Warehouses and small packing halls wrap a few dozen mixed pallets a day, in whatever spot the pallet happens to stand. A fixed wrapping machine means carrying every load to it, and wrapping by hand hurts backs and wastes film. These users need a self-propelled pallet wrapping robot: one person walks it to the load, attaches the film and presses start, and it circles the load alone. Goods may overhang the pallet or stand back from it. It works indoors on flat concrete without a mains lead, and charges overnight from any 100 to 240 V socket.

The maker is a small machine builder with sheet metal, welding, machining, coating and assembly shops. It has regular suppliers for castings, forgings, mouldings, extrusions, rubber, springs, gears, wood and electronics.

| Need | Target or limit |
|---|---|
| Volume | 300 a year |
| Build cost | 6,000 euros at most |
| Loads | 800 x 1200 to 1200 x 1200 mm, to 1.9 m high, film over the top edge |
| Lowest film edge | 100 mm above the floor or less |
| Film roll | 500 mm wide, 76 mm core, to 250 mm across and 17 kg |
| Film stretch | 150% or more |
| Travel speed | 55 m/min or more |
| Loads per charge | 100 |
| Free strip beside the load | 1.5 m |
| Height; length while wrapping | 2.5 m; 1.9 m |
| Shipping height, partly stripped | 1.5 m |
| Mass without film | 400 kg |
| Floor ridges | 10 mm |
| Obstacle ahead | it stops from full speed before a hard part arrives |
| Openings near moving parts | ISO 13857 |

## Design

**1. What one lap demands**

The film carriage is estimated at 61 kg. With a 17 kg roll the lift carries 78 x 9.81 = 765 N. The whole robot weighs about 348 kg with film. Starting at 0.5 m/s² takes 174 N, rolling about 68 N and the film up to 110 N: 352 N in all.

**2. A sprung wheel finds the load**

- A scanner and a steering motor would follow any outline, but the motor and its safe control would come on top of the obstacle sensors, which alone may break the 6,000 euros. I steer mechanically: a feeler wheel on an arm turns the front yoke, and a spring holds the wheel against the load.
- The spring gives 38 N m straight ahead. The wheel runs 265 mm ahead of the kingpin, so it presses with 38 / 0.265 = 143 N.
- The wheel slides 85 mm in height, so it can follow either the goods or the pallet. With 100 mm its tyre would hang only 12 mm above the floor, and one drive wheel on a ridge, which tilts it down by about 13 mm, would set it on the floor.
- The yoke turns 38° right and 30° left. Let go from the left lock, the spring throws it right with an estimated 43 J. A 59 J shock absorber takes that before the steel stop. The arm can strike someone on its way there, so a damper must slow the whole swing; corners then need a test.

**3. One driven axle under the mast**

- Two wheel motors could steer as well as drive, but need two controllers and two brakes. One transaxle with a differential is cheaper.
- Its rated 29 N m a wheel gives 2 x 29 / 0.125 = 464 N against the 352 needed. At 3,000 / 36 = 83 rpm, 250 mm wheels run at 65 m/min.
- The mast stands over this axle with the carriage behind it. Two 31 kg batteries lie 440 mm ahead: 62 x 0.44 = 27 kg m, against about 78 x 0.31 = 24 for the carriage and roll.
- The batteries hold 2.4 kWh. Using 80% leaves 19 Wh for each of 100 loads. Four would bring the robot to 393 kg, too near the limit.

**4. Stopping inside the bumper's reach**

- A spring-steel hoop faced with rubber runs round the nose. Its ends sit on two sprung levers that press switches.
- A stop at the nose is estimated at 35 mm to trip, 44 mm until the brake bites and 215 mm of braking: 294 mm. The hoop stands 320 mm ahead of the upright tiller.
- A trip plate under the carriage stops the lift. Under the reel it is 250 mm across, as wide as a full roll. A plate for the reel's foot alone, 106 mm across, would leave 72 mm of the roll's rim unguarded below.

**5. A mast that lifts 1,520 mm and folds**

- The film lies 82 to 582 mm above the floor and rises to 2,102 mm, which leaves 200 mm to fold over a 1.9 m load.
- A lifting screw would have to be split at the fold. A roller chain is simply unpinned. The 15-tooth sprocket has a 30.5 mm radius, so the rated 1,000 N takes 30.5 N m. At 1,600 / 60 = 26.7 rpm the carriage climbs 5.1 m/min, and the self-locking worm gear holds it without power.
- Four track rollers, 296 mm apart in height, carry the overhang. The load's centre lies about 244 mm behind the chain: 765 x 244 / 296 = 631 N a pair. They run in extruded aluminium grooves.
- The column is 3 mm sheet, 226 x 160 mm. Two hinge pins in front and two screwed straps behind join it to its foot. Folded 72° forward, without cap, cover and carriage, its top rear edge is at 702 + 1,420 cos 72° + 141 sin 72° = 1,275 mm.

**6. Stretching and threading the film**

- Gears of 22 and 66 teeth, with an idler between, make one roller run three times as fast as the other: 200% stretch. The fast roller delivers up to about 93 m/min, 40% above travel speed, for the corners.
- All guide rollers ride on the door. Open, the film is drawn straight across; closing the door pushes it round both stretch rollers.
- A sprung dancer roller sets the feed.

**7. Fingers and faults**

- The mast's slot beside the lift chain is 8 mm wide. The other, 19 mm for the carriage cable, lies about 120 mm from the chain.
- Stop button, bumper, trip plate, door and brake release each open two channels of a safety relay, which cuts the drives and applies the brakes.

**8. Making 300 a year**

- Deck, frame, yoke, mast and trolley: laser-cut steel, bent where needed and welded. The film carriage's plates, steel and aluminium, are laser-cut and screwed together. Drawings can change without new tools. The deck is 10 mm S355, the side members 8 mm S235.
- Shell: rotationally moulded HDPE, 5 mm thick. An injection tool for a cover a metre long would not pay at this volume.
- Hatch, hood and mast cap: vacuum-formed ABS; cap and hood have 3° of draft.
- Tiller pod: injection-moulded ABS, small enough for a simple tool.
- Rails and mast cover: extruded 6063, sawn and drilled.
- Kingpin, axles, journals and rollers: turned. Gears: hobbed and case-hardened 16MnCr5.
- Bought: transaxle, gearmotors, wheels, bearings, chains, gas spring, shock absorber, batteries, charger, controllers, switches and screen.

**9. Leads through moving joints**

Tiller leads run down its tube and up the hollow kingpin. The carriage cable runs through an energy chain in the mast and a trough to one plug. At the terminal strip, each cable except the supply wires has its own coded plug.

**10. Assembly and service**

1. Weld and coat the frames.
2. Fit the transaxle and drive wheels, then kingpin housing, yoke, spring and absorber.
3. Fit bumper switches, levers, hoop and skirts.
4. Fit the mast foot with lift drive and trolley; pin on the mast; close the chain.
5. Fit drive panel, charger, batteries and shell, then control box and mast cover.
6. Build the carriage on the bench, bolt it to the trolley with four screws and plug it in.
7. Fit hatch, feeler, tiller and film. Set the absorber 1 mm short of its stroke's end at the right lock, and again whenever the feeler arm has been off.

The hatch lifts off for the batteries. With the film carriage and the mast cover off, a window in the trolley plate gives access to the chain's connecting links.

**11. Check against the brief**

- Load sizes: to be tested, above all at the corners.
- Load height: met, film to 2,102 mm on the roll; the 200 mm above the load are more than narrowing will take.
- Lowest film edge: not shown. It is 82 mm on the roll, but stretching narrows the film, and a loss of more than 18 mm at the lower edge would miss the 100. Measure it at 200%; if it misses, the gears must stretch less, as 150% is enough.
- Roll: met; a 250 mm roll clears the top plate by 12 mm, and 17 kg is within the lift's rating.
- Stretch: met, 200%.
- Speed: met, 65 m/min.
- Loads per charge: to be tested.
- Free strip: met on straight sides. The feeler reaches at most 864 mm right and a full roll 430 mm left: 1,294 mm. To be tested at the corners.
- Height: met, 2,226 mm at the carriage's hood with the lift at its top; the beacon stands at 2,212 mm. Length: met, at most 1,834 mm, with a full roll and the feeler swung forward at the left lock.
- Shipping height: met, 1,275 mm.
- Mass: met by estimate, 331 kg.
- Ridges: to be tested. The lowered feeler tyre hangs 27 mm above the floor. One drive wheel on a ridge tilts it down by about 13 mm, and the ridge may run on under it: 27 - 13 = 14 mm, against 10. With the robot level, the skirts are lowest, at 14 mm; the same tilt can bring one down to about 10, which leaves nothing over a 10 mm ridge, so the skirts must end higher.
- Obstacle ahead: missed over the full front. Beyond 240 mm from the centre line, the shell's shoulder can still reach a fixed obstacle. Things that hang more than 122 mm above the floor pass over the hoop. The feeler wheel, the film roll and the trip plate under it stand out beside the hoop, with no bumper ahead of them; the plate's edge, 33 mm above the floor, can strike a foot that the roll would pass over. The nose figure is to be tested. Safety-rated sensors must stop the drive before any of these parts arrives; which ones, and how they tell the load from an obstacle, has to be worked out, and they may break the 6,000 euros.
- ISO 13857: slots sized for it; to be tested on the finished machine.
- Charging: met; the charger takes 100 to 240 V and returns the 80 Ah used in 80 / 15 = 5.3 h, and the slower end of the charge still fits into a night.
- Volume: processes and tools are chosen for 300 a year; the shops' hours are still to be worked out.
- Cost: not costed; the 6,000 euros stay open until every part and hour is priced. Mechanical steering, one transaxle, laser-cut sheet and cheap cover tools serve it.

Weak spots I don't accept: nothing catches the carriage if the chain breaks, though an 08B chain bears about 23 times its load. The trolley needs a catch that grips the mast when the chain goes slack. One brake works both wheels through the differential, so the wheel with less grip limits it; the nose has only 26 mm to spare, so the sensors must cover it too, with reach enough for poor grip.

None of these changes is in the model that follows, and all hold up its release. Next:

1. Choose the sensors, and price the whole robot with them.
2. Drop-test the catch; press the trip plate at its rim.
3. Damp the feeler arm and shorten the skirts, then drive round corners and over ridges.

design.py (build123d, millimetres) builds the pieces and their assembly, and ends with product, the parts list, where each made piece names the folder of its shop programs. Its other words: bodies: what moves as one, the first standing still; joins: how the copies of a body hold; joints: a tree, each at 0 in the pose drawn; stops: copies that meet at the end of a range; loops: pins that close a linkage; couples: gears, screws, belts and cables; followers: pushed along until they touch; rolls: how it runs on the floor; springs: their two ends; cables: drawn only; order: each copy with the way it comes from, and how far; show: about six seconds of the product at work; along: threaded on before the wire is fixed; yearly: how many are made in a year; spec: the ratings, loads, sizes and flows of such a product; drives: what moves each axis; tools: tool points with their payload. Part 1 of 7:

FILE: design.py
"""Self-propelled pallet wrapping robot: x to its left, y to the rear, the origin on the floor under the drive axle."""
import functools
import math

from build123d import *


X, Y, Z = Vector(1, 0, 0), Vector(0, 1, 0), Vector(0, 0, 1)
SIDES = (1, -1)  # left, right


def sin(degrees):
    return math.sin(math.radians(degrees))


def cos(degrees):
    return math.cos(math.radians(degrees))


def tan(degrees):
    return math.tan(math.radians(degrees))


def both(size):
    return (-size, size)


def polar(at, r, angle):
    return (at[0] + r * cos(angle), at[1] + r * sin(angle))


def around(at, pitch_circle, count, start=45):
    return [polar(at, pitch_circle / 2, start + k * 360 / count) for k in range(count)]


def steps(*spans):
    """Numbers from the first to the last, in so many even steps for each span: start, count, end, count, end ..."""
    return [a + (b - a) * k / n for a, n, b in zip(spans[0::2], spans[1::2], spans[2::2]) for k in range(n)] + [spans[-1]]


# ---- Standards
CLEAR = {3: 3.4, 4: 4.5, 5: 5.5, 6: 6.6, 8: 9, 10: 11}  # screw holes, ISO 273 medium
RUN = 0.05  # play of a running fit, off the shaft
PRESS = 0.01  # interference of the bearing ring that turns under its load: housings N7, shafts k5
SLIP = -0.02  # the other ring slides into place: housings H7, shafts g6
SEAT_PLAY = 0.2  # at the rim and under the screws of a formed cover, whose wall varies
WELD_PLAY = 0.4  # of a bar in the cut hole that it is welded into
BEARINGS = {6001: (12, 28, 8), 6002: (15, 32, 9), 6003: (17, 35, 10), 6204: (20, 47, 14), 6205: (25, 52, 15)}  # ISO 15
CIRCLIPS = {15: (14.3, 1, 3.6, 2.2), 20: (19, 1.2, 4, 2.6)}  # DIN 471: groove, thickness, lug, width
KEYS = {15: (5, 3, 2.3), 20: (6, 3.5, 2.8)}  # DIN 6885: width, depth in the shaft, depth in the hub
HEADS = {"ISO4762": {3: (5.5, 3), 4: (7, 4), 5: (8.5, 5), 6: (10, 6), 8: (13, 8), 10: (16, 10)},
         "ISO7380": {3: (5.7, 1.65), 4: (7.6, 2.2), 5: (9.5, 2.75), 6: (10.5, 3.3), 8: (14, 4.4)},
         "ISO4017": {8: (13, 5.3)}, "TAPPING": {3.5: (6.6, 2.9)}}
CHAIN_08B = (12.7, 8.51, 7.75, 11.3, 4.45, 17, 11.8, 7.2)  # ISO 606: pitch, roller, inner width, inner link, pin, pin length, plate, tooth
CHAIN_06B = (9.525, 6.35, 5.72, 8.53, 3.28, 13.5, 8.2, 5.3)
FLANGE, BUSH_OVERSIZE = 1, {"plastic": 0.08, "steel": 0.04}  # of a plain bush
DOWEL, DOWEL_HOLE = (8, 20), 7.97  # ISO 2338 m6
CLINCH = (5, 6.4, 0.9, 8.7, 2)  # a self-clinching nut: thread, shank and its length, body and its height
END_WASHERS = {6: (6.4, 17, 3), 8: (8.4, 23, 4)}  # DIN 6340

# ---- Shell: one row a station, from the nose over the top to the tail
# centre line y, z | ridge x, y, z | shoulder x, y, z | y of the flank's foot | depth of the hatch's recess | depth of the valley
SHELL_ROWS = [
    (-872, 0, 185, -846, 0, 308, -812, 0, -560, 0, 0),
    (-870, 140, 185, -844, 140, 307, -809, 140, -545, 0, 0),
    (-867, 265, 182, -841, 265, 307, -797, 262, -520, 0, 0),
    (-857, 328, 180, -831, 334, 308, -780, 320, -505, 0, 0),
    (-839, 346, 178, -812, 356, 308, -772, 342, -500, 0, 3),  # a crease runs round the foot of the hatch's raised surround
    (-833, 352, 176, -805, 364, 309, -765, 358, -494, 0, 7),
    (-824, 397, 168, -787, 402, 310, -752, 382, -485, 0, 8),
    (-812, 408, 168, -768, 416, 311, -742, 399, -478, 0, 9),
    (-800, 416, 169, -758, 426, 312, -734, 411, -472, 9, 10),
    (-768, 462, 176, -728, 466, 313, -710, 446, -460, 9, 12),
    (-692, 553, 195, -660, 545, 316, -645, 508, -430, 9, 12),
    (-565, 622, 219, -545, 608, 319, -540, 563, -390, 9, 12),
    (-400, 648, 227, -400, 630, 322, -400, 586, -340, 9, 10),
    (-220, 657, 222, -220, 640, 324, -220, 594, -280, 9, 8),
    (-50, 660, 213, -50, 643, 324, -55, 595, -235, 9, 5),
    (16, 660, 209, 16, 643, 323, 0, 594, -215, 9, 3),
    (28, 692, 204, 28, 653, 322, 25, 593, -205, 0, 0),
    (70, 694, 200, 65, 652, 320, 65, 590, -195, 0, 0),
    (134, 686, 198, 128, 642, 318, 122, 578, -185, 0, 0),
    (140, 560, 196, 140, 540, 328, 130, 490, -170, 0, 0),
    (140, 400, 195, 140, 400, 336, 134, 380, -160, 0, 0),
    (140, 200, 195, 140, 200, 342, 137, 200, -145, 0, 0),
    (140, 0, 195, 140, 0, 344, 139, 0, -120, 0, 0),
]
FLANK_WIDTHS = [(-800, 314), (-690, 332), (-200, 334), (20, 347)]  # y and half width at the floor
FLANK_LEAN = 0.8
SHELL_WALL, SHELL_HOLE = 5, 7
SHELL_REAR, SHELL_HEM, NOSE_HEM, TAIL_HEM = 140, 55, 141, 200
NOTCH_END = {1: -700, -1: -565}  # the nose's raised hem runs further back on the feeler's side
ARCH_R, NOTCH_R, HEM_CORNERS, MAST_GAP = 138, 30, (15, 45), 5

# ---- Hatch: laid out on a plane that leans forward
HATCH_TILT, HATCH_WALL, HATCH_GAP = 20, 3.2, 3
HATCH_FRONT, HATCH_FRONT_R, HATCH_REAR = -617, 420, 216
HATCH_HALF, HATCH_WIDEST, HATCH_SIDE_R, HATCH_CORNER = 219, -80, 2200, 35
HATCH_RIM, HATCH_BEVEL, HATCH_RISE = 10, 24, 16
OPENING = [(160, -645), (182, -560), (180, -62)]
HATCH_PADS = [(7.6, 1.6), (11.5, 2.7), (13.8, 2.75)]  # station and place across
HATCH_PEG, HATCH_PEG_AT = (16, 30), (10.31, 1.2)  # two pegs hook behind the front edge of the opening
HAND_SLOT, HAND_SLOT_AT, HATCH_NOTCH = (180, 30), 150, 183

# ---- Drive axle and wheels
WHEEL_D, WHEEL_W, WHEEL_RIM, WHEEL_RIBS, WHEEL_OUT = 250, 50, 200, 7, 322
AXLE_Z, WHEEL_IN = WHEEL_D / 2, WHEEL_OUT - WHEEL_W
SHAFT_D, WHEEL_HUB, WHEEL_KEY = 20, 48, 32
AXLE_TUBE, AXLE_MOTOR_Y, AXLE_MOTOR_D, AXLE_MOTOR_X, AXLE_BRAKE_X = 50, -115, 110, (45, 195), 222
AXLE_BOLTS = [(x, y) for x in both(213) for y in both(30)]
RELEASE_T, RELEASE_W, RELEASE_SCREWS, RELEASE_REACH, RELEASE_SWING = 5, 20, (102, 122), 400, 15  # the brake's hand release reaches up to the hatch
# The lever's wing lifts the plunger of a safety switch: its contacts open within 3 degrees, before the brake lets go, and an arc keeps them open.
WING_TOP, WING_R, WING_END, WING_ARM, WING_POST = 140, 155, 52, 45, 110

# ---- Chassis
DECK_Z, DECK_T, DECK_HALF, DECK_Y, DECK_NOSE = 200, 10, 255, (-790, 127), (150, -700)
DECK_TOP = DECK_Z + DECK_T
FRAME_T, SIDE_X, SIDE_FRONT, CROSS_Y, TAIL_LOW = 8, 236, -612, -500, 100
TAIL_EAR, TAIL_TOP = (135, 195), 390
SHELL_SCREWS = [(x, z) for x in both(170) for z in (260, 370)]
SILL_OUT, SILL_TOP = 323, SHELL_HEM + FRAME_T  # the sills centre the shell, whose hem stands on the skirts
SKIRT_Y, SKIRT_OUT, SKIRT_LOW, SKIRT_T, SKIRT_GAP = (-622, -132), 339, 14, 3, 2
SKIRT_MID = sum(SKIRT_Y) / 2
SKIRT_SCREWS = [(304, SKIRT_MID + y) for y in (-120, 0, 120)]
INLET_AT, INLET_CUT, INLET_SCREWS = (-170, 160), (27.5, 32), both(20)  # IEC 60320 C14
INLET_DEEP, INLET_BOX, GLANDS = 24, (56, 44, 58), [(0, -50, 7), (12.5, -50, 3)]  # the glands: place and cable
EARTH_AT, EARTH_LUG, CORD_CLIP, CORD_CLIP_AT = (-188, -10), (17.8, 2.5), (7, 5.8, 12), (-170, -30)
DECK_GROMMETS, GROMMET_HOLE = [(95, -112), (-174, 85)], 40

# ---- Bumper
# The hoop is an oval: an arc round the nose, a wider one along each flank, and straight ends that toe in under the shell.
BAND_Y, BAND_NOSE_R, BAND_NOSE_ANGLE, BAND_TOE, BAND_Z, BAND_STEP = -1010, 265, 53, 7, (32, 122), (-840, 112)
BAND_FLAT = 10  # the rolls leave a flat between two radii
# Each end of the hoop is screwed to a lever on an upright rod. Pushed anywhere, the hoop bulges and swings at least one lever outward, whose tail presses a switch:
# at the nose after 35 mm and 43 N, and sooner toward the flanks. The hardened strip springs back.
BAND_T, FACING_T, FACING_LAP = 1, 4, 2  # the rubber stands past both edges of the strip
BUMPER_Z, BRACKET_T, BRACKET_W = 80, 5, 50
BAND_END, BUMPER_SCREWS, BRACKET_ENDS = -19, (-74, -39), (-89, 8)  # along the hoop's end, from the rod
ROD_AT, ROD_D, BOSS_D, BOSS_Z = (307.5, -636), 16, 25, (38, 108.5)
TAIL_OUT, HOOP_T = ROD_AT[0] + BRACKET_T / 2, FACING_T + BAND_T
BAND_KNEE = polar(polar((0, BAND_Y), BAND_NOSE_R, BAND_NOSE_ANGLE - 90), BAND_FLAT, BAND_NOSE_ANGLE)
BAND_FLANK_R = ((ROD_AT[0] - BAND_KNEE[0]) * cos(BAND_TOE) + (ROD_AT[1] - BAND_KNEE[1]) * sin(BAND_TOE) - BOSS_D / 2 + HOOP_T) / (1 - sin(BAND_NOSE_ANGLE - BAND_TOE))
LUG_Z, LUG_T, LUG_R, LUG_ROOT, BUSH_L = 110, 10, 15, -575, 12
TAIL_Z, TAIL_END, TAIL_HOLE, SILL_STEP = (66, 106), -519, 12, (298, -512)
POST_ARM, POST_D, POST_SHOULDER = 105, 16, (10, 16)  # the head of a shoulder screw and the post that it stands in are the tail's stops
POST_Y, POST_END = ROD_AT[1] + POST_ARM, TAIL_OUT - POST_SHOULDER[1]
POST_RIM = (ROD_AT[0] - POST_END, POST_ARM + POST_D / 2 - 0.5)
BUMPER_SWING = round(math.degrees(math.atan2(*POST_RIM) - math.asin(BRACKET_T / 2 / math.hypot(*POST_RIM))), 2)
BUMPER_SPRING = (1.6, 20, 10, 80, TAIL_OUT - BRACKET_T - SIDE_X - FRAME_T)  # wire, outside, coils, free, fitted
SWITCH_SIZE, SWITCH_SCREWS = (32, 60, 34), [(x, 20) for x in both(10)]  # EN 50047
PLUNGER, SWITCH_STROKE, SWITCH_GAP, SWITCH_ARM = 21, 10, 0.5, 70  # the contacts open after 2 mm
SWITCH_AT = (TAIL_OUT - BRACKET_T - SWITCH_GAP - PLUNGER, ROD_AT[1] + SWITCH_ARM)

# ---- Steering, in the yoke's own axes
KINGPIN, STEER = (0, -703), 33
LOCKS = (38, 30)  # right, as far as the tiller clears the nose, and left, as far as the lowered feeler clears the bumper
FRONT_D, FRONT_W, FRONT_RIM, FRONT_SPOKES, FRONT_IN = 180, 50, 140, 5, 105
FRONT_Z = FRONT_D / 2
YOKE_Z, YOKE_T, YOKE_HALF, YOKE_REAR, STUB_D = 114, 12, 45, 45, 25
YOKE_TOP = YOKE_Z + YOKE_T
CHEEK_IN, CHEEK_T = 17, 8
HOUSING_Z, HOUSING_D, HOUSING_FLANGE, HOUSING_PCD, KINGPIN_BORE = (150, 240), 70, (112, 12), 92, 12
LEVER_Z, LEVER_T, LEVER_W, LEVER_REACH, LEVER_SEAT = 242, 10, 38, 82, (24, 10)
CAM_R, CAM_THROW, CAM_SENSOR = 54, 3.4, 57  # the lever's eccentric hub lies 1 to 5 mm from an analogue sensor, which so reads the steering angle
STOP_D, STOP_R, STOP_LOW, YOKE_TAIL = 25, 85, 112, (38, 100)  # the stops hang under the deck and meet the tail of the yoke
STOP_ANGLE = math.degrees(math.asin((YOKE_TAIL[0] + STOP_D) / 2 / STOP_R))
STEER_STOPS = [polar(KINGPIN, STOP_R, 90 - s * (lock + STOP_ANGLE)) for s, lock in zip(SIDES, LOCKS)]
STEERING = (STEER - LOCKS[0], STEER + LOCKS[1])
SPRING_ARM, SPRING_ANCHOR, SPRING_Z, SPRING_POST, SPRING_NECK = 64, (235, -653), 295, 18, 12
LEVER_LEAD = 30  # the lever leads the yoke, so that the spring still pulls across it at the right lock
SPRING_EYE, SPRING_WIRE = polar(KINGPIN, SPRING_ARM, 90 + LEVER_LEAD - STEER), 6
SPRING_WRAP = (SPRING_NECK + SPRING_WIRE) / 2  # its hooks reach so far round the posts
# When the tiller is let go, the spring throws the yoke to the right. A shock absorber brakes it, and then yields until the yoke rests on its stop at the full lock.
# A tooth of the feeler blade meets it with a face that points at the kingpin, so its rod bears no side load.
ABSORBER, ABSORBER_ROD, ABSORBER_CAP, ABSORBER_NUT, ABSORBER_HOLE = (20, 1.5, 73), 6, (18, 17), (27, 6), 20.5  # M20 x 1.5 and its length
ABSORBER_STROKE, ABSORBER_SPARE, ABSORBER_SKEW, TOOTH_LAP, TOOTH_BACK = 15, 1, 10, 16, 20  # its nuts are set so that the stop leaves it 1 mm of its stroke
ABSORBER_SEAT, ABSORBER_OFF, ABSORBER_RIM = 56, 30, 22  # its lug: behind the tooth's face at half stroke, and from the hole to the side member and to the free edges
ABSORBER_R, ABSORBER_HALF = (SIDE_X + ABSORBER_SEAT * sin(ABSORBER_SKEW)) / cos(ABSORBER_SKEW) - ABSORBER_OFF, (ABSORBER_STROKE - ABSORBER_SPARE) / 2
TOOTH_ANGLE = LOCKS[0] - ABSORBER_SKEW - math.degrees(math.atan2(ABSORBER_HALF, ABSORBER_R + ABSORBER_CAP[0] / 2))

# ---- Tiller: ahead of the kingpin, and above the floor
TILLER_TUBE, TILLER_WALL, TUBE_CORNER = 30, 2, 3
TILLER_CENTRE, TILLER_R, TILLER_ARC, TILLER_LOW, TILLER_HIGH = (-385, 268), 622, (-10, 53), 70, 143
TILLER_FOOT = polar(polar(TILLER_CENTRE, TILLER_R, TILLER_ARC[0]), -TILLER_LOW, 90 + TILLER_ARC[0])
TILLER_NECK = polar(TILLER_CENTRE, TILLER_R, TILLER_ARC[1])
TILLER_BOLT = polar(TILLER_FOOT, 20, 90 + TILLER_ARC[0])
YOKE_NOSE = TILLER_FOOT[0] - (YOKE_Z - TILLER_FOOT[1]) * tan(TILLER_ARC[0]) - TILLER_TUBE / 2 / cos(TILLER_ARC[0])
TILLER_PIVOT, TILLER_EYE, TILLER_TILT = (201, 65), (220, 30), 60  # the tail swings through 15 mm above the floor
TILLER_LEVER_T, TILLER_TAIL, TILLER_BOSS, TILLER_SLEEVE, GAS_FORK = 8, 20, 20, 13, 9
TONGUE_W, TONGUE_ROOT, TONGUE_EDGE, TONGUE_RUNOUT = TILLER_TUBE - 2 * TILLER_WALL - WELD_PLAY, 6, 1.5, 2  # the two levers fill the tube's bore; chamfers clear inside corners up to R3
TAIL_DOWN = math.degrees(math.atan2(TILLER_EYE[1] - TILLER_PIVOT[1], TILLER_EYE[0] - TILLER_PIVOT[0])) - TILLER_TILT
TILT_STOP_D = 14
TILT_STOP = polar(polar(TILLER_PIVOT, 20, TAIL_DOWN), (TILLER_TAIL + TILT_STOP_D) / 2, TAIL_DOWN - 90)
GAS_EYE, GAS_TUBE, GAS_ROD, GAS_BODY = (-18, 36), 18, 8, 122
GAS_OUT, GAS_STROKE = 245, 60
GAS_L = math.dist(GAS_EYE, TILLER_EYE)
WEB_AT, WEB_T, WEB_H, WEB_SENSOR = 190.5, 6, 30, 100
GRIP_D, GRIP_WALL, GRIP_R, GRIP_LEG, GRIP_GAP, GRIP_AT = 28, 1.5, 77, 90, 24, 128
# The pod is a wedge, which grows wider and deeper toward its end.
POD_PLAN = [(66, 28), (76, 39), (147, 47), (159, 47), (174, 31)]  # along the tiller, and half its width
POD_FACES = {1: [(66, 24), (118, 24), (174, 18)], -1: [(66, 26), (134, 37), (174, 37)]}  # along the tiller, and how far its top and its underside lie from the grips' plane
POD_DEEP = POD_FACES[-1][-1][1]
POD_WALL, POD_EDGE, POD_LEAN, POD_DRAFT = 3, 4.5, 5, 1
POD_SCREWS, POD_BUTTONS = [(92, -26), (92, 26), (159, 0)], [(154, y) for y in both(20)]

# ---- Feeler: along its arm from the spindle
FEELER_AT, FEELER_TRAVEL = (-700, -564), 85  # lowered, the tyre still clears a ridge when one drive wheel stands on it
TYRE_D, TYRE_W, TYRE_Z, TYRE_RIM, TYRE_BLOCKS, FEELER_HUB = 300, 76, 150, 150, 44, 60
HEAD_X, HEAD_W, HEAD_R, HEAD_Z, HEAD_BAND, HEAD_PLATE = (-32, 145), 110, 30, (194, 252), 3, 4
SPINDLE_D, SPINDLE_TOP, SPINDLE_MARKS, SLEEVE_D, CLAMP_Z, CLAMP_FLOOR = 25, 370, (262, 10, 8), 45, 218, 10.5
CLAMP_L, CLAMP_HOLE = 16, 11  # a set screw, sunk behind the band
CLAMP_SKEW = 8  # the screw's hole stays clear of the band's rolled corner
ARM_TUBE, ARM_WALL, ARM_KNEE, ARM_SLOPE = (30, 60), 2, (194, 229), 60
BLADE_T, BLADE_Y, BLADE_ROOT, BLADE_PAD = 12, (-187, -124), -34, 2
BLADE_SCREWS = [(x, y) for x in (-52, -94) for y in (-139, -172)]
ARM_DROP, ABSORBER_Z = ARM_KNEE[1] - YOKE_TOP - BLADE_T, YOKE_TOP + BLADE_T / 2

# ---- Mast
MAST_HALF, MAST_Y, MAST_T, MAST_BEND, MAST_LIP = 110, (-35, 122), 3, 4, 74
MAST_SEAM, MAST_STEP, MAST_TOP, TONGUE = 680, 840, 2122, (49, 718)
SPIGOT, SPIGOT_REAR, SPIGOT_PLAY = 40, 105, 0.2  # the column is welded over the hinged neck, whose front and sides reach up inside it
COLUMN_HALF, COLUMN_FRONT, COLUMN_BEND = MAST_HALF + MAST_T + SPIGOT_PLAY, MAST_Y[0] - MAST_T, MAST_BEND + MAST_T
MAST_IN, MAST_MID = MAST_HALF - MAST_T, (COLUMN_FRONT + MAST_Y[1]) / 2
BASE_T, BASE_HALF, BASE_FRONT, BASE_BOLTS = 10, 138, -64, [(x, y) for x in both(124) for y in (-48, 106)]
BASE_TOP, HEAD_PLATE_Z = DECK_TOP + BASE_T, 2106
HINGE_AT, HINGE_T, HINGE_LUGS, PIN_D, PIN_GRIP = (-19, 702), 12, (33, 54), 15, 33
FOLD_RELIEF, FOLD_GAP, DRIFT_HOLE = 7, 3, 10  # the foot is cut down where the mast's front edge dips as it folds
FISH_T, FISH_W, FISH_Z, FISH_SCREWS = 5, 26, (615, 745), (630, 660)  # two straps on the mast's back, where a key reaches their screws
FOLD, FOLD_ARM, FOLD_PIN, FOLD_PIN_AT = 72, 78, 16, -3  # the folded mast rests by two pins on two stops in the foot, with its control box clear of the hatch
FOLD_T, FOLD_RADII, FOLD_NOSE, FOLD_ROOT = 8, (30, 68, 88), 95, 610
LIFTING_EYE, LIFTING_EYE_AT = (8, 13, 20, 36), (-45, 5)  # DIN 580: thread and its length, the ring's bore and outside
RAIL_X, RAIL_FRONT, GROOVE_Y, GROOVE_X, RAIL_SCREW = (74, 102), 84, (90, 109.4), 94, 88
RAIL_TOP, RAIL_END = 2100, 80
LOW_RAIL_SCREWS = steps(BASE_TOP + RAIL_END, 2, MAST_SEAM - RAIL_END)
HIGH_RAIL_SCREWS = steps(MAST_SEAM + RAIL_END, 4, RAIL_TOP - RAIL_END)
# The left slot beside the cover is 8 mm wide and keeps fingers from the lift chain, ISO 13857; the right one, 120 mm from it, also passes the cable's duct.
COVER_X, COVER_T, COVER_LIP, COVER_TOP, COVER_SCREWS = (-55, 66), 2, 10, 2120, both(25)
MAST_GROMMETS, BOX_GROMMET = [(-42, 345), (10, 345)], (-20, 1330)
MAST_LEADS = [[(-4, 4, 9), (7, -7, 4)], [(-4, 0, 10), (9, 0, 5)]]  # place and diameter in each grommet: carriage and low limit, main cable and stop button
CABLE_MOUNTS = [(-55, 900), (-55, 1050), (-20, 900), (0, 1700)]
CAP_Z, CAP_WALL, DRAFT = (MAST_TOP + SEAT_PLAY, 2172), 2.5, 3  # its sides are flush with the column's
CAP_DOME, CAP_SHOULDER, CAP_CROWN = (30, 24), 22, 70  # the dome's run and slope, and its two radii
CAP_SCREW_Z, CAP_SCREWS = 2135, both(56)
CAP_LUG, CAP_LUG_T = (20, 2142), 4  # width and top
CAP_SWELL = 0.1  # the formed wall is drawn on the thick side
BEACON_D, BEACON_H = 62, 40

# ---- Lift
LIFT, LIFT_X, LIFT_AT, LIFT_TEETH, LIFT_LINKS, LIFT_GAP = 1520, 60, (35, 275), 15, 292, (10, 13)
LIFT_R = CHAIN_08B[0] / 2 / sin(180 / LIFT_TEETH)
IDLER_Z = LIFT_AT[1] + (LIFT_LINKS - LIFT_TEETH) / 2 * CHAIN_08B[0]
LIFT_HUB, LIFT_KEY, WORM_PILOT, WORM_PCD, WORM_AXIS = 28, 20, 50, 75, (150, -5)
FORK_T, FORK_Z, FORK_HALF, FORK_SCREWS = 6, (2078, 2090), 44, both(30)
BUFFER, BUFFER_AT, LIMIT_AT = 20, (-8, 86), (-50, 74)
# Four track rollers bear the overhung carriage in the rails' grooves; the sliders, which are thinner, only guide it sideways.
TRACK_ROLLER, TRACK_STUD, TRACK_Y, TRACK_LUG = (19, 11, 15, 0.6), (8, 20, 10), sum(GROOVE_Y) / 2, (12, 22)  # KR19: ring, width, side plates; stud, length, thread
SLIDE_PLAY, SLIDER_RELIEF, SLIDER_IN, SLIDER_H, SLIDER_EDGE, SLIDER_HOLES = 0.2, 0.5, 14, 20, 1, (26, 46)
TROLLEY_T, TROLLEY_HALF, TROLLEY_Z, TROLLEY_BACK = 8, 72.5, (BASE_TOP + BUFFER, HEAD_PLATE_Z - BUFFER - LIFT), GROOVE_Y[0] + SLIDER_RELIEF
TRACK_Z, SLIDERS_Z = [(TROLLEY_Z[0] + end, TROLLEY_Z[1] - end) for end in (15, 42)]
TROLLEY_ARM_X, TROLLEY_ARM_T, TROLLEY_ARM_Z = 67.5, 5, (300, 510)
WINDOW_X, WINDOW_Z = (-48, 51), (365, 500)  # a hand reaches the chain's connecting links through it, and the carriage's plug passes
DUCT_Z, DUCT_ROOM, DUCT_H, DUCT_WALL, DUCT_END = 472, 9.5, 20, 1.5, 135  # an open trough on the right arm carries the carriage's cable through the slot
DUCT_AT = (DUCT_ROOM / 2 - TROLLEY_ARM_X, DUCT_Z + DUCT_WALL + DUCT_ROOM / 2)
SOCKET_AT, SOCKET, ELBOW = (-50, 587), (20, 4, 23, 12), (39, 50)  # M23 connector: neck, collar, thread and its length; the plug's elbow: out and down
CARRIER, CARRIER_ROOM, CARRIER_R, CARRIER_PITCH, CARRIER_LINKS = (24, 20), (16, 14), 38, 20, 50  # the energy chain
CARRIER_X, CARRIER_ENDS, CARRIER_TAB, CARRIER_SCREWS, CARRIER_ROOT = -84.5, (1180, 390), (5, 30), [(x, 20) for x in both(7.5)], -56
CARRIER_Y = [MAST_Y[0] + MAST_T + CARRIER[1] / 2 + y for y in (0, 2 * CARRIER_R)]
CARRIER_LOOP = (sum(CARRIER_ENDS) + math.pi * CARRIER_R - CARRIER_LINKS * CARRIER_PITCH) / 2
MOUNT_Y, MOUNT_HALF, MOUNT_Z, MOUNT_SCREWS = 196, 102, (150, 570), [(x, z) for x in both(86) for z in (185, 535)]

# ---- Control box
BOX_FRONT, BOX_Z, BOX_R, BOX_T = -230, (1142, 1560), 75, 2
BOX_BACK, BOX_SCREWS = 6, [(x, z) for x in both(35) for z in (1175, 1527)]
BOX_TIES = [(-209, 1497), (-211, 1222), (-58, 1497), (-58, 1162)]
SCREEN_AT, SCREEN, BEZEL, SCREEN_CUT = (-135, 1390), (86, 154), (128, 184), (118, 174)
SCREEN_DEEP, SCREEN_SCREW = 32, 78
STOP_AT, STOP_DISC, USB_AT = (-150, 1523), 60, (-82, 1533)
KNOBS, BUTTONS = [(-184, 1252), (-84, 1252)], [(-184, 1188), (-134, 1188), (-84, 1188)]
PANEL_HOLE, BUTTON_HOLE = 22.3, 19.2  # IEC 60947-5-1
BOARD, BOARD_T, BOARD_AT, BOARD_LIFT = (130, 170), 1.6, (-135, 1360), 10
BOARD_HOLES = [(x, y) for x in (-60, 0, 60) for y in (-80, 0, 80) if x or y]
PLUGS = {"main": (52, -30), "beacon": (52, 20), "limit": (52, 42), "screen": (15, 72), "knob 1": (-46, -70), "knob 2": (42, -70),
         "button 1": (-24, -70), "button 2": (-2, -70), "button 3": (20, -70)}  # on the board

# ---- Film carriage
PLATE_T, PLATE_X, PLATE_Y, LOW_PLATE_Z, TOP_PLATE_Z = 8, (-220, 168), (199, 394), 50, 604  # the right end lies behind the mast
LOW_PLATE_TOP, TOP_PLATE_TOP = LOW_PLATE_Z + PLATE_T, TOP_PLATE_Z + PLATE_T
BACK_Y, BACK_T, BACK_HALF = MOUNT_Y + TROLLEY_T, 12, 155
BACK_SCREWS = [(x, BACK_Y + BACK_T / 2) for x in (-125, 0, 125)]
HOOD_Y, HOOD_TOP, HOOD_CROWN, HOOD_CORNER, HOOD_EDGE, HOOD_WALL = (217, PLATE_Y[1]), 687, 706, 22, 10, 2.5
HOOD_X, HOOD_HALF = sum(PLATE_X) / 2, (PLATE_X[1] - PLATE_X[0]) / 2
HOOD_SCREWS, HOOD_SCREW_H, HOOD_GAP = (95, -105), 22, 0.5
MODULE, GEAR_TEETH, GEAR_W, GEAR_HUB, GEAR_Z, BACKLASH = 1.5, (22, 40, 66), 16, 32, 616, 0.15  # fast, idler and slow gear: 200% of stretch
FAST_AT, IDLER_PIN, IDLER_WASHER = (-41, 336), (10, 20), (10.5, 30, 2.5)
IDLER_GEAR_AT = polar(FAST_AT, MODULE * sum(GEAR_TEETH[:2]) / 2, 0)
SLOW_AT = polar(IDLER_GEAR_AT, MODULE * sum(GEAR_TEETH[1:]) / 2, 0)
ROLLER_D, ROLLER_TUBE, ROLLER_WALL, ROLLER_GAP, ROLLER_FLOAT = 70, 60, 3, 2, 0.5
ROLLER_PLUG, ROLLER_FLANGE, ROLLER_PRESS = (55, 20), 3, 0.06  # each journal is pressed into the tube's bored end up to its flange
SEAT_D, SEAT_H, SEAT_PILOT, SEAT_PCD = 62, 14, 40, 50
ROLLER_Z = (LOW_PLATE_TOP + SEAT_H + ROLLER_GAP, TOP_PLATE_Z - SEAT_H - ROLLER_GAP)
SLEEVE_Z = (ROLLER_Z[0] + 2, ROLLER_Z[1])  # the rubber stands 6 mm past both edges of the film
JOURNAL_D, JOURNAL_TOP, JOURNAL_KEY, MOTOR_KEY = 15, 656, 32, 18
FEED_TEETH, FEED_LINKS, FEED_CENTRES, FEED_MOTOR_D, FEED_MOTOR_L, FEED_MOTOR_PCD = (12, 17), 36, 102.12, 80, 220, 62
FEED_ANGLE = 130
FEED_MOTOR = polar(FAST_AT, -FEED_CENTRES, FEED_ANGLE)
# All four guide rollers ride on the door. With it open, the film is drawn straight across behind the two stretch rollers; shutting the door pushes it into a W:
# round the entry guide, the slow roller, the middle guide, the fast roller, the dancer and the exit guide, about which the dancer swings.
DOOR_AT, DOOR_OPEN, DOOR_T, DOOR_BACK, DOOR_TAIL = (-190, 312), 80, 2, 382, (175, 20, 16)  # the tail's direction, length and width
DOOR_PATH = [(141, 341), (117, DOOR_BACK), (-189, DOOR_BACK), (-167, 316)]  # its returns and the side plates leave the film slots of 8 mm at most, ISO 13857
ARM_T, SPINE_Y, FINGER_W, PULL = 5, (373, 392), 24, (26, 106, 12)
ARM_Z = (LOW_PLATE_TOP + END_WASHERS[8][2] + FLANGE, TOP_PLATE_Z - ROLLER_FLOAT - END_WASHERS[8][2] - FLANGE - ARM_T)
DOOR_Z, DOOR_STOP_SIDE = (ARM_Z[0] + ARM_T, ARM_Z[1]), DOOR_TAIL[0] + DOOR_OPEN
DOOR_STOP = polar(polar(DOOR_AT, DOOR_TAIL[1], DOOR_STOP_SIDE), (DOOR_TAIL[2] + DOWEL[0]) / 2, DOOR_STOP_SIDE + 90)
LATCH_AT, LATCH_THREAD, LATCH_PIN, LATCH_TRAVEL, LATCH_GAP = (153, 372), (12, 1.5, 20), 6, 6, 0.5  # an index plunger in each arm takes the film's pull
GUIDE_D, GUIDE_BORE, GUIDES_AT, GUIDE_SHAFT, GUIDE_END = 35, 25, [(145, 318), (sum((FAST_AT[0], SLOW_AT[0])) / 2, 322)], 16, 12
GUIDE_SPACER = FLANGE + ARM_T + END_WASHERS[6][2] + ROLLER_FLOAT / 2
GUIDE_Z = (DOOR_Z[0] + GUIDE_SPACER, DOOR_Z[1] - GUIDE_SPACER)
DANCER_AT, DANCER_R, DANCER_REST, DANCER_SWING, DANCER_W, DANCER_TAIL = (-150, 300), 50, -8, 30, 20, (85, 45, 14)  # the tail's angle to the arm, length and width
DANCER_Z = (GUIDE_Z[0] - END_WASHERS[6][2] - ARM_T, GUIDE_Z[1] + END_WASHERS[6][2])
DANCER_END, DANCER_HOOK = polar(DANCER_AT, DANCER_R, DANCER_REST), polar(DANCER_AT, DANCER_TAIL[1], DANCER_REST + DANCER_TAIL[0])
DANCER_ANCHOR, HOOK_Z, HOOK_POST, HOOK_WIRE = (-88, 366), 83, (10, 6), 2  # the posts' diameter and neck
HOOK_WRAP, DANCER_SENSOR, DANCER_REACH = (HOOK_POST[1] + HOOK_WIRE) / 2, polar(DANCER_AT, 24, DANCER_REST - 14), 18
STOP_FORK, STOP_SIDES = DANCER_TAIL[0] - DANCER_SWING, [(w + DOWEL[0]) / 2 for w in (DANCER_TAIL[2], DANCER_W)]  # one dowel between tail and arm stops both
DANCER_STOP = polar(polar(DANCER_AT, (STOP_SIDES[0] + STOP_SIDES[1] * cos(STOP_FORK)) / sin(STOP_FORK), DANCER_REST + DANCER_SWING), STOP_SIDES[1], DANCER_REST + DANCER_SWING + 90)
GUARD_T, GUARD_X, GUARD_ENDS, GUARD_EDGE = 10, (122, -155), (296.5, 275), 14  # the side plate and the exit plate
GUARD_SCREWS = [[(x + GUARD_T / 2, y) for y in (BACK_Y + BACK_T + GUARD_EDGE, end - GUARD_EDGE)] for x, end in zip(GUARD_X, GUARD_ENDS)]
CATCH_X, CATCH_Y, CATCH, CATCH_LEAD = 156, GUIDES_AT[0][1] - GUIDE_D / 2, (44, 18), (240, 67)
CATCH_SCREWS = [(CATCH_X + x, CATCH_Y - CATCH[1] / 2) for x in both(17)]
# The trip plate hangs loose under the whole carriage and a full roll; whatever it meets lifts it against a switch with about 60 N, and 5 mm or more of its travel are left to stop in.
TRIP_T, TRIP_PAD, TRIP_TRAVEL, TRIP_STUD, HANGERS = 4, 250, 10, (5, 30), [(-185, 212), (-205, 268), (170, 216), (225, 345)]
TRIP_Z = LOW_PLATE_Z - HEADS["ISO7380"][6][1] - TRIP_TRAVEL
TRIP_SWITCHES_AT = [(GUARD_X[0] - SWITCH_SIZE[2] / 2, 278), (GUARD_X[1] + GUARD_T + SWITCH_SIZE[2] / 2, 254)]
PHOTOCELL_SCREWS, PHOTOCELL_LEAD, FEED_DRIVER_AT, HOOD_WAY = [(-132, 548), (-132, 573)], (-140, 560), (-176, 335), (SOCKET_AT[0], 250)
HOOD_LEADS = {"socket": (0, -2, 7), "motor": (10, 3, 6), "left trip": (6, 11, 5), "right trip": (-8, 9, 5), "door": (-1, 8, 4), "photocell": (-11, 0, 4)}  # place and diameter in the top plate's grommet
LEAD_MOUNTS_X, LEAD_MOUNTS_Z = -60, (270, 450)  # they hold the switches' leads to the back plate, away from the film
REEL_AT, REEL_PAD, REEL_FOOT, ROLL_D, ROLL_Z, CORE = (305, 295), 90, 100, 200, (82, 582), (76, 90)
REEL_D, REEL_WALL, REEL_Z, REEL_PLUG, REEL_BORE, REEL_SHAFT, REEL_TIP = 75, 2.5, (66, 506), 20, 41, 25, 562
RIBS, RIB_D, RIB_H, RIB_FILLET, RIB_HALF = 3, 78, 16, 6, 6.5  # tapered ribs bite 1 mm into the card core, and pass the brake's torque to it
BRAKE_T, BRAKE_SPRING, BRAKE_NECK = 3, (2.5, 24, 4, 34, 28), (16, 6.5, 10)  # the neck: diameter, flat and length

# ---- Batteries and drive panel
BATTERY, BATTERY_GAP, BATTERY_Y, TERMINAL = (172, 330, 220), 22, -440, (50, 135, 14)  # 12 V 100 Ah block
TRAY_T, TRAY_H, TIE_RODS, CLAMP_T = 2, 32, [(0, BATTERY_Y + y) for y in both(70)], 4
BATTERY_TOP = DECK_TOP + TRAY_T + BATTERY[2]
PANEL_Y, PANEL_HALF, PANEL_TOP, PANEL_T, PANEL_FOOT = -205, 195, 490, 4, 38
PANEL_BOLTS = [(x, PANEL_Y + 22) for x in (-160, 0, 160)]
POLE, PLUG_H = 5, 10  # the terminal strip has a coded plug for each cable, with a pole for each core
STRIP_PLUGS = {"charger": 3, "ahead": 2, "tiller": 3, "relay": 13, "low limit": 3, "carriage": 10, "main": 12, "bus": 3, "steering": 3}
POLES = sum(STRIP_PLUGS.values())
UNITS = {"Traction controller": ((95, 305), (165, 96, 46), 12, 6), "Lift driver": ((100, 435), (100, 70, 36), 8, 6), "Contactor": ((-35, 435), (55, 60, 56), 0, 2),
         "Main breaker": ((-135, 455), (74, 48, 45), 0, 2), "Fuse block": ((-130, 372), (100, 40, 30), 0, 4), "Safety relay": ((-105, 310), (135, 50, 40), 0, 6),
         "Terminal strip": ((-47, 238), (POLES * POLE, 28, 22), 0, POLES)}  # place (x, z), size, fins, terminals in a row
CHARGER_AT, CHARGER, FEED_DRIVER = (-222, -390), (200, 60, 120), (70, 70, 34)
EAR, EAR_T, TERMINAL_EDGE = 7, 3, 7  # the fixing ears and terminal screws of these units
SENSOR_REACH, SENSOR_TAIL, SENSOR_H, ANGLE_T, ANGLE_W, ANGLE_FOOT, ANGLE_SCREWS = 9, 36, 36, 3, 30, 32, [(22, -8), (22, 8)]


# ======== Features
def aim(at, axis, across=None):
    """The place with its origin at a point and its z along an axis."""
    return Plane(origin=at, z_dir=axis, x_dir=across).location


def symmetric(corners):
    return corners + [(-x, *rest) for x, *rest in corners[::-1]]


def outline(corners):
    """A face from its corners: (x, y), (x, y, radius), (x, y, -chamfer), or (x, y, "arc") for a point on the arc between its neighbours."""
    points = []
    for before, corner, after in zip(corners[-1:] + corners[:-1], corners, corners[1:] + corners[:1]):
        p, size = Vector(*corner[:2]), corner[2] if len(corner) > 2 else 0
        if size in (0, "arc"):
            points.append((p, size == "arc"))
            continue
        u, v = (Vector(*before[:2]) - p).normalized(), (Vector(*after[:2]) - p).normalized()
        half = u.get_angle(v) / 2
        back = size / tan(half) if size > 0 else -size
        points += [(p + u * back, False), *[(p + (u + v).normalized() * (size / sin(half) - size), True)] * (size > 0), (p + v * back, False)]
    runs = zip(points, points[1:] + points[:1], points[2:] + points[:2])
    face = Face(Wire([Edge.make_three_point_arc(a, b, c) if bulge else Edge.make_line(a, b)
                      for (a, on_arc), (b, bulge), (c, _) in runs if not on_arc and (b - a).length > 1e-6]))
    return face if face.normal_at().Z > 0 else -face


def rectangle(xs, ys, r=0):
    return outline([(xs[0], ys[0], r), (xs[1], ys[0], r), (xs[1], ys[1], r), (xs[0], ys[1], r)])


def oblong(a, b, width):
    """A slot between two centres."""
    angle, r = math.degrees(math.atan2(b[1] - a[1], b[0] - a[0])), width / 2
    return outline([polar(a, r, angle + 90), (*polar(a, -r, angle), "arc"), polar(a, r, angle - 90),
                    polar(b, r, angle - 90), (*polar(b, r, angle), "arc"), polar(b, r, angle + 90)])


def folded(path, t, r):
    """The section of a sheet that lies to the left of a path and is bent at each corner to the inside radius r."""
    ways = [(Vector(*b) - Vector(*a)).normalized() for a, b in zip(path, path[1:])]
    near, far = [], []
    for p, u, v in zip(path, ways[:1] + ways, ways + ways[-1:]):
        q, turn = Vector(*p) + Z.cross(u + v) * (t / (1 + u.dot(v))), u.cross(v).Z
        near.append((*p, r + t * (turn > 0)) if abs(turn) > 1e-6 else p)
        far.append((q.X, q.Y, r + t * (turn < 0)) if abs(turn) > 1e-6 else (q.X, q.Y))
    return outline(near + far[::-1])


def box_section(width, high, wall):
    with BuildSketch() as section:
        RectangleRounded(width, high, TUBE_CORNER)
        RectangleRounded(width - 2 * wall, high - 2 * wall, TUBE_CORNER - wall, mode=Mode.SUBTRACT)
    return section.sketch.face()


def turn(profile, mode=Mode.ADD):
    """Revolves corners (radius, z) about z."""
    revolve(Plane.XZ * outline(profile), Axis.Z, mode=mode)


def ring(bore, d, z0, z1, edge=0):
    turn([(bore / 2, z0, -edge if bore else 0), (d / 2, z0, -edge), (d / 2, z1, -edge), (bore / 2, z1, -edge if bore else 0)])


def block(xs, ys, zs, mode=Mode.ADD, r=0):
    extrude(Plane.XY.offset(min(zs)) * rectangle(xs, ys, r), abs(zs[1] - zs[0]), dir=Z, mode=mode)


def bosses(points, axis, d, length, mode=Mode.ADD):
    with Locations(*[aim(p, axis) for p in points]):
        Cylinder(d / 2, length, align=(Align.CENTER, Align.CENTER, Align.MIN), mode=mode)


def bores(points, axis, d, depth):
    bosses(points, axis, d, depth, Mode.SUBTRACT)


def holes(d, points):
    """Holes through a plate that lies on XY."""
    bores([(*p, -1) for p in points], Z, d, 100)


def hexagon(across, z0, z1, mode=Mode.ADD):
    extrude(Plane.XY.offset(z0) * outline(around((0, 0), across / cos(30), 6, 0)), z1 - z0, dir=Z, mode=mode)


def key_seat(d, z, length):
    """The keyway of a shaft along z, on its +x side."""
    width, depth, _ = KEYS[d]
    extrude(Plane.YZ.offset(d / 2 - depth) * oblong((0, z - (length - width) / 2), (0, z + (length - width) / 2), width), depth + 1, dir=X, mode=Mode.SUBTRACT)


def flatted_hole(d, flat, t):
    """A plate's hole for a shaft with a flat on its +x side."""
    with BuildSketch() as hole:
        Circle(d / 2 + 0.1)
        add(rectangle((flat + 0.1, d), both(d)), mode=Mode.SUBTRACT)
    extrude(hole.sketch, t, mode=Mode.SUBTRACT)


def keyed_bore(d):
    width, _, depth = KEYS[d]
    bores([(0, 0, -100)], Z, d, 200)
    block((0, d / 2 + depth), both(width / 2), both(100), Mode.SUBTRACT)


def seat_of(bearing, fit=PRESS):
    """The radius of a bearing's bore in its housing, and the bearing's width."""
    _, d, width = BEARINGS[bearing]
    return (d - fit) / 2, width


def shaft_seat(bearing, fit=SLIP):
    """The radius of a bearing's seat on its shaft."""
    return (BEARINGS[bearing][0] + fit) / 2


def groove(d, r, z):
    """The corners of a circlip's groove that starts at z, in a shaft of the radius r."""
    floor, thickness = CIRCLIPS[d][:2]
    return [(r, z), (floor / 2, z), (floor / 2, z + thickness + 0.1), (r, z + thickness + 0.1)]


# ======== Places
YOKE = Pos(*KINGPIN) * Rot(0, 0, -STEER)
AHEAD = YOKE * aim((0, 0, 0), -X, -Y)  # x ahead, y up, z to the right
HANDLE = AHEAD * aim((*TILLER_NECK, 0), (cos(TILLER_ARC[1]), sin(TILLER_ARC[1]), 0), (-sin(TILLER_ARC[1]), cos(TILLER_ARC[1]), 0))
GAS = AHEAD * aim((*GAS_EYE, 0), Z, (Vector(*TILLER_EYE) - Vector(*GAS_EYE)).normalized())
FEELER = Pos(*FEELER_AT)
CLAMP = FEELER * Rot(0, 0, CLAMP_SKEW - 90)
ARM_FOOT = YOKE.inverse() * FEELER * Pos(ARM_KNEE[0] + ARM_DROP / tan(ARM_SLOPE), 0)

ABSORBER_AXIS = Pos(*KINGPIN) * Rot(0, 0, -ABSORBER_SKEW) * aim((-ABSORBER_R, 0, ABSORBER_Z), Y, -X)  # x outward, y up, z along its stroke
ABSORBER_NOSE = ABSORBER_AXIS * Pos(0, 0, ABSORBER_CAP[1] + ABSORBER_STROKE - ABSORBER_HALF)
HALF_SHAFTS = [aim((0, 0, AXLE_Z), X * s, Z) for s in SIDES]
STUBS = [YOKE * aim((0, 0, FRONT_Z), X * s, Z) for s in SIDES]
LIFT_SHAFT = aim((LIFT_X, *LIFT_AT), X, Y)
IDLER = aim((LIFT_X, LIFT_AT[0], IDLER_Z), X, (0, cos(180 / LIFT_TEETH), sin(180 / LIFT_TEETH)))
PINS = [IDLER, *[aim((s * (HINGE_LUGS[0] + PIN_GRIP / 2), *HINGE_AT), X) for s in SIDES]]
SENSOR_ANGLES = [YOKE * Pos(CAM_SENSOR + SENSOR_REACH - ANGLE_T, 0, DECK_TOP), aim((*LIMIT_AT, BASE_TOP), Z, -Y), aim((*LIMIT_AT, HEAD_PLATE_Z), -Z, -Y)]
HOOD_INSET = HOOD_WALL + (HOOD_SCREW_H + 12) * tan(DRAFT)
HOOD_ANGLES = [aim((HOOD_SCREWS[0], HOOD_Y[0] + HOOD_INSET, TOP_PLATE_TOP), Z, Y), aim((HOOD_SCREWS[1], HOOD_Y[1] - HOOD_INSET, TOP_PLATE_TOP), Z, -Y)]
SENSORS = [*[place * aim((ANGLE_T, 0, SENSOR_H), X) for place in SENSOR_ANGLES], AHEAD * aim((WEB_AT, WEB_SENSOR, 0), -X), Pos(*DANCER_SENSOR, TOP_PLATE_TOP)]
UNIT_PLACES = {name: aim((x, PANEL_Y, z), Y, -X) for name, ((x, z), *_) in UNITS.items()}
CHARGER_PLACE, FEED_DRIVER_PLACE = aim((*CHARGER_AT, DECK_TOP), Z, Y), aim((*FEED_DRIVER_AT, TOP_PLATE_TOP), Z, Y)
HOOP_ENDS = [Pos(s * ROD_AT[0], ROD_AT[1]) * Rot(0, 0, s * BAND_TOE) * Pos(-s * BOSS_D / 2, 0) for s in SIDES]  # on the strip's inner face, beside the rod
SWITCHES = [aim((s * SWITCH_AT[0], SWITCH_AT[1], BUMPER_Z), Z, Y * s) for s in SIDES]
TRIP_SWITCHES = [aim((*at, TRIP_Z + SWITCH_GAP + PLUNGER), out, Z.cross(out)) for at, out in zip(TRIP_SWITCHES_AT, (-X, X))]
LATCHES = [aim((*LATCH_AT, z + way * (LATCH_THREAD[2] + LATCH_GAP)), Z * way) for z, way in ((LOW_PLATE_TOP, 1), (TOP_PLATE_Z, -1))]
CARRIAGE_SOCKET = aim((SOCKET_AT[0], BACK_Y, SOCKET_AT[1]), -Y, X)
BRAKE_AXIS = aim((0, AXLE_MOTOR_Y, AXLE_Z), X, Y)
RELEASE_SWITCH = BRAKE_AXIS * Pos(WING_ARM, WING_TOP + SWITCH_GAP + PLUNGER, AXLE_BRAKE_X + 1.5 * RELEASE_T)
BOARD_PLACE = aim((BOX_T + BOARD_LIFT - MAST_HALF, *BOARD_AT), X, Y)


def along(x):
    """The place of a plate that is drawn in y and z, from x on."""
    return Plane.YZ.offset(x).location


def across(y):
    """The place of a plate that is drawn in x and z, with its rear face at y."""
    return Plane.XZ.offset(-y).location


def fascia(at, depth=0):
    return aim((MAST_HALF - depth, *at), X, Y)


def feet(place):
    """Where the two screws of an angle stand, in x and y."""
    return [tuple((place * Pos(*p)).position)[:2] for p in ANGLE_SCREWS]


def switch_holes(place):
    """Where the two screws of a limit switch stand."""
    return [(place * Pos(*p)).position for p in SWITCH_SCREWS]


def plug_middle(name):
    """How far a plug's middle lies from the right end of the terminal strip."""
    before = list(STRIP_PLUGS.values())[:list(STRIP_PLUGS).index(name)]
    return (sum(before) + STRIP_PLUGS[name] / 2) * POLE


def ears(size):
    return [(x, 0) for x in both(size[0] / 2 + EAR)]


# ======== Sculpted covers
def blend(points, t):
    """The point at t on the smooth curve that the points steer: a cubic B-spline from the first to the last."""
    last = len(points) - 1
    k = min(max(int(t), 0), last - 1)
    s = t - k
    b, c = points[k], points[k + 1]
    a = points[k - 1] if k else [2 * p - q for p, q in zip(b, c)]
    d = points[k + 2] if k < last - 1 else [2 * q - p for p, q in zip(b, c)]
    w = ((1 - s) ** 3, 3 * s ** 3 - 6 * s * s + 4, -3 * s ** 3 + 3 * s * s + 3 * s + 1, s ** 3)
    return [(w[0] * p + w[1] * q + w[2] * r + w[3] * u) / 6 for p, q, r, u in zip(a, b, c, d)]


def flank(y, z):
    y = min(max(y, FLANK_WIDTHS[0][0]), FLANK_WIDTHS[-1][0])
    (y0, x0), (y1, x1) = next(pair for pair in zip(FLANK_WIDTHS, FLANK_WIDTHS[1:]) if y <= pair[1][0])
    return x0 + (x1 - x0) * (y - y0) / (y1 - y0) - z * tan(FLANK_LEAN)


@functools.cache
def shell_net():
    net = []
    for k, (cy, cz, ex, ey, ez, sx, sy, sz, fy, sink, dip) in enumerate(SHELL_ROWS):
        before, after = SHELL_ROWS[max(k - 2, 0)], SHELL_ROWS[min(k + 2, len(SHELL_ROWS) - 1)]
        out = Vector(0, before[4] - after[4], after[3] - before[3]).normalized()
        centre, ridge, shoulder, foot = Vector(0, cy, cz), Vector(0, ey, ez), Vector(sx, sy, sz), Vector(sx, fy, 0)
        top = [centre + (ridge - centre) * (x / ex) ** 2 + X * x - out * sink for x in (0, 0.45 * ex, ex - 35, ex - 4)]
        crest = [ridge + X * (ex + x) for x in (6, 22)]
        slope = [crest[1] + (shoulder - crest[1]) * f - out * dip * g for f, g in ((0.22, 1), (0.55, 0))]
        side = [Vector(flank(p.Y, p.Z), p.Y, p.Z) for p in (shoulder + (foot - shoulder) * f for f in (0.17, 0.55, 1))]
        half = [tuple(p) for p in top + crest + slope + [shoulder] + side]
        net.append([(-x, y, z) for x, y, z in half[:0:-1]] + half)
    return net


@functools.cache
def station(u):
    return [blend(column, u) for column in zip(*shell_net())]


def on_shell(u, v, e=0.01):
    """The point of the shell's skin at station u and place v across it, and the way out of the skin there."""
    w = min(max(v, 0.3), len(station(u)) - 1.3)
    across = Vector(blend(station(u), w + e)) - Vector(blend(station(u), w - e))
    along = Vector(blend(station(u + e), w)) - Vector(blend(station(u - e), w))
    return Vector(blend(station(u), v)), across.cross(along).normalized()


def lofted(grid):
    return Shell.make_loft([Wire([Edge.make_spline(line, parameters=list(range(len(line))))]) for line in grid]).face()


@functools.cache
def shell_skin(inward=0, fine=3):
    """The shell's outer face, or the one that lies so far inside it; its rim lies on the floor."""
    rows, columns = (len(shell_net()) - 1) * fine, (len(shell_net()[0]) - 1) * fine

    def point(i, j):
        p, n = on_shell(i / fine, j / fine)
        return p - Vector(n.X, n.Y, 0 if i in (0, rows) or j in (0, columns) else n.Z) * inward
    return lofted([[point(i, j) for j in range(columns + 1)] for i in range(rows + 1)])


def hem(side):
    """The shell's lower edge on one side, from the nose to the tail, as corners (y, z, radius)."""
    end = NOTCH_END[side]
    return [(-900, NOSE_HEM), (end, NOSE_HEM, NOTCH_R), (end + 35, SHELL_HEM, HEM_CORNERS[0]), (-ARCH_R, SHELL_HEM, HEM_CORNERS[1]),
            (-ARCH_R, AXLE_Z + ARCH_R, ARCH_R - 1), (85, AXLE_Z + ARCH_R, 100), (120, TAIL_HEM, 12), (180, TAIL_HEM)]


def hatch_edge(x, y):
    """How far a point of the hatch's plane lies inside its outline."""
    side = HATCH_SIDE_R - math.hypot(abs(x) - HATCH_HALF + HATCH_SIDE_R, y - HATCH_WIDEST)
    end = min(HATCH_FRONT_R - math.hypot(x, min(y - HATCH_FRONT - HATCH_FRONT_R, 0)), HATCH_REAR - y)
    if side < HATCH_CORNER and end < HATCH_CORNER:
        return HATCH_CORNER - math.hypot(HATCH_CORNER - side, HATCH_CORNER - end)
    return min(side, end)


def hatch_outline(inset=0):
    with BuildSketch() as shape:
        with Locations((HATCH_HALF - HATCH_SIDE_R, HATCH_WIDEST)):
            Circle(HATCH_SIDE_R - inset)
        with Locations((HATCH_SIDE_R - HATCH_HALF, HATCH_WIDEST)):
            Circle(HATCH_SIDE_R - inset, mode=Mode.INTERSECT)
        front, rear = HATCH_FRONT + HATCH_FRONT_R, HATCH_REAR - inset
        r = HATCH_FRONT_R - inset
        add(outline([(-r, rear), (-r, front), (0, front - r, "arc"), (r, front), (r, rear)]), mode=Mode.INTERSECT)
        fillet(shape.vertices(), HATCH_CORNER)
    return shape.sketch.face()


def opening():
    """The shell's opening under the hatch, seen from above; it runs out into the notch for the mast."""
    (x0, y0), (x1, y1), (x2, y2) = OPENING
    return outline(symmetric([(x0, y0, 30), (x1, y1, 200), (x2, y2, 30), (MAST_HALF + MAST_GAP, y2, 8), (MAST_HALF + MAST_GAP, SHELL_REAR + 40)]))


def hatch_trim():
    """The hatch's outline with the notch for the mast and the hand slot."""
    with BuildSketch() as trim:
        add(hatch_outline())
        add(rectangle(both(MAST_HALF + MAST_GAP), (HATCH_NOTCH, HATCH_REAR + 50), 12), mode=Mode.SUBTRACT)
        with Locations((0, HAND_SLOT_AT)):
            SlotOverall(*HAND_SLOT, mode=Mode.SUBTRACT)
    return trim.sketch.face()


def under_hatch(places, height):
    """Places on both sides, so high over the floor of the recess."""
    middle = (len(shell_net()[0]) - 1) / 2
    return [aim(p + n * height, n) for u, v in places for s in SIDES for p, n in [on_shell(u, middle + s * v)]]


@functools.cache
def hatch_grid():
    """The hatch's inner face in its own plane: the recess's floor, raised to a pillow inside the rim."""
    def point(u, v):
        p, n = (q.rotate(Axis.X, -HATCH_TILT) for q in on_shell(u, v))
        t = min(max((hatch_edge(p.X, p.Y) - HATCH_RIM) / HATCH_BEVEL, 0), 1)
        return p + n * (HATCH_GAP + HATCH_RISE * (1 - cos(180 * t)) / 2)
    across = steps(5, 5, 7.5, 12, 9.3, 6, 12.7, 12, 14.5, 5, 17)
    return [[point(u, v) for v in across] for u in steps(5.4, 5, 7, 12, 9, 25, 14, 9, 15.1)]


def make_shell():
    outer, inner = shell_skin(), shell_skin(SHELL_WALL)
    with BuildPart() as shell:
        add(Solid(Shell([outer, inner, Face(outer.outer_wire(), [inner.outer_wire()])])).fix())
        for side in (1, -1):
            edge = hem(side)
            extrude(Plane.YZ * outline([*edge, (edge[-1][0], -10), (edge[0][0], -10)]), 400, dir=X * side, mode=Mode.SUBTRACT)
        extrude(Plane.XY.offset(400) * opening(), 400, mode=Mode.SUBTRACT)
        block(both(MAST_HALF + MAST_GAP), (SHELL_REAR - 20, SHELL_REAR + 20), (0, 420), Mode.SUBTRACT)
        bores([(x, SHELL_REAR, z) for x, z in SHELL_SCREWS], -Y, SHELL_HOLE, 10)
    return shell.part
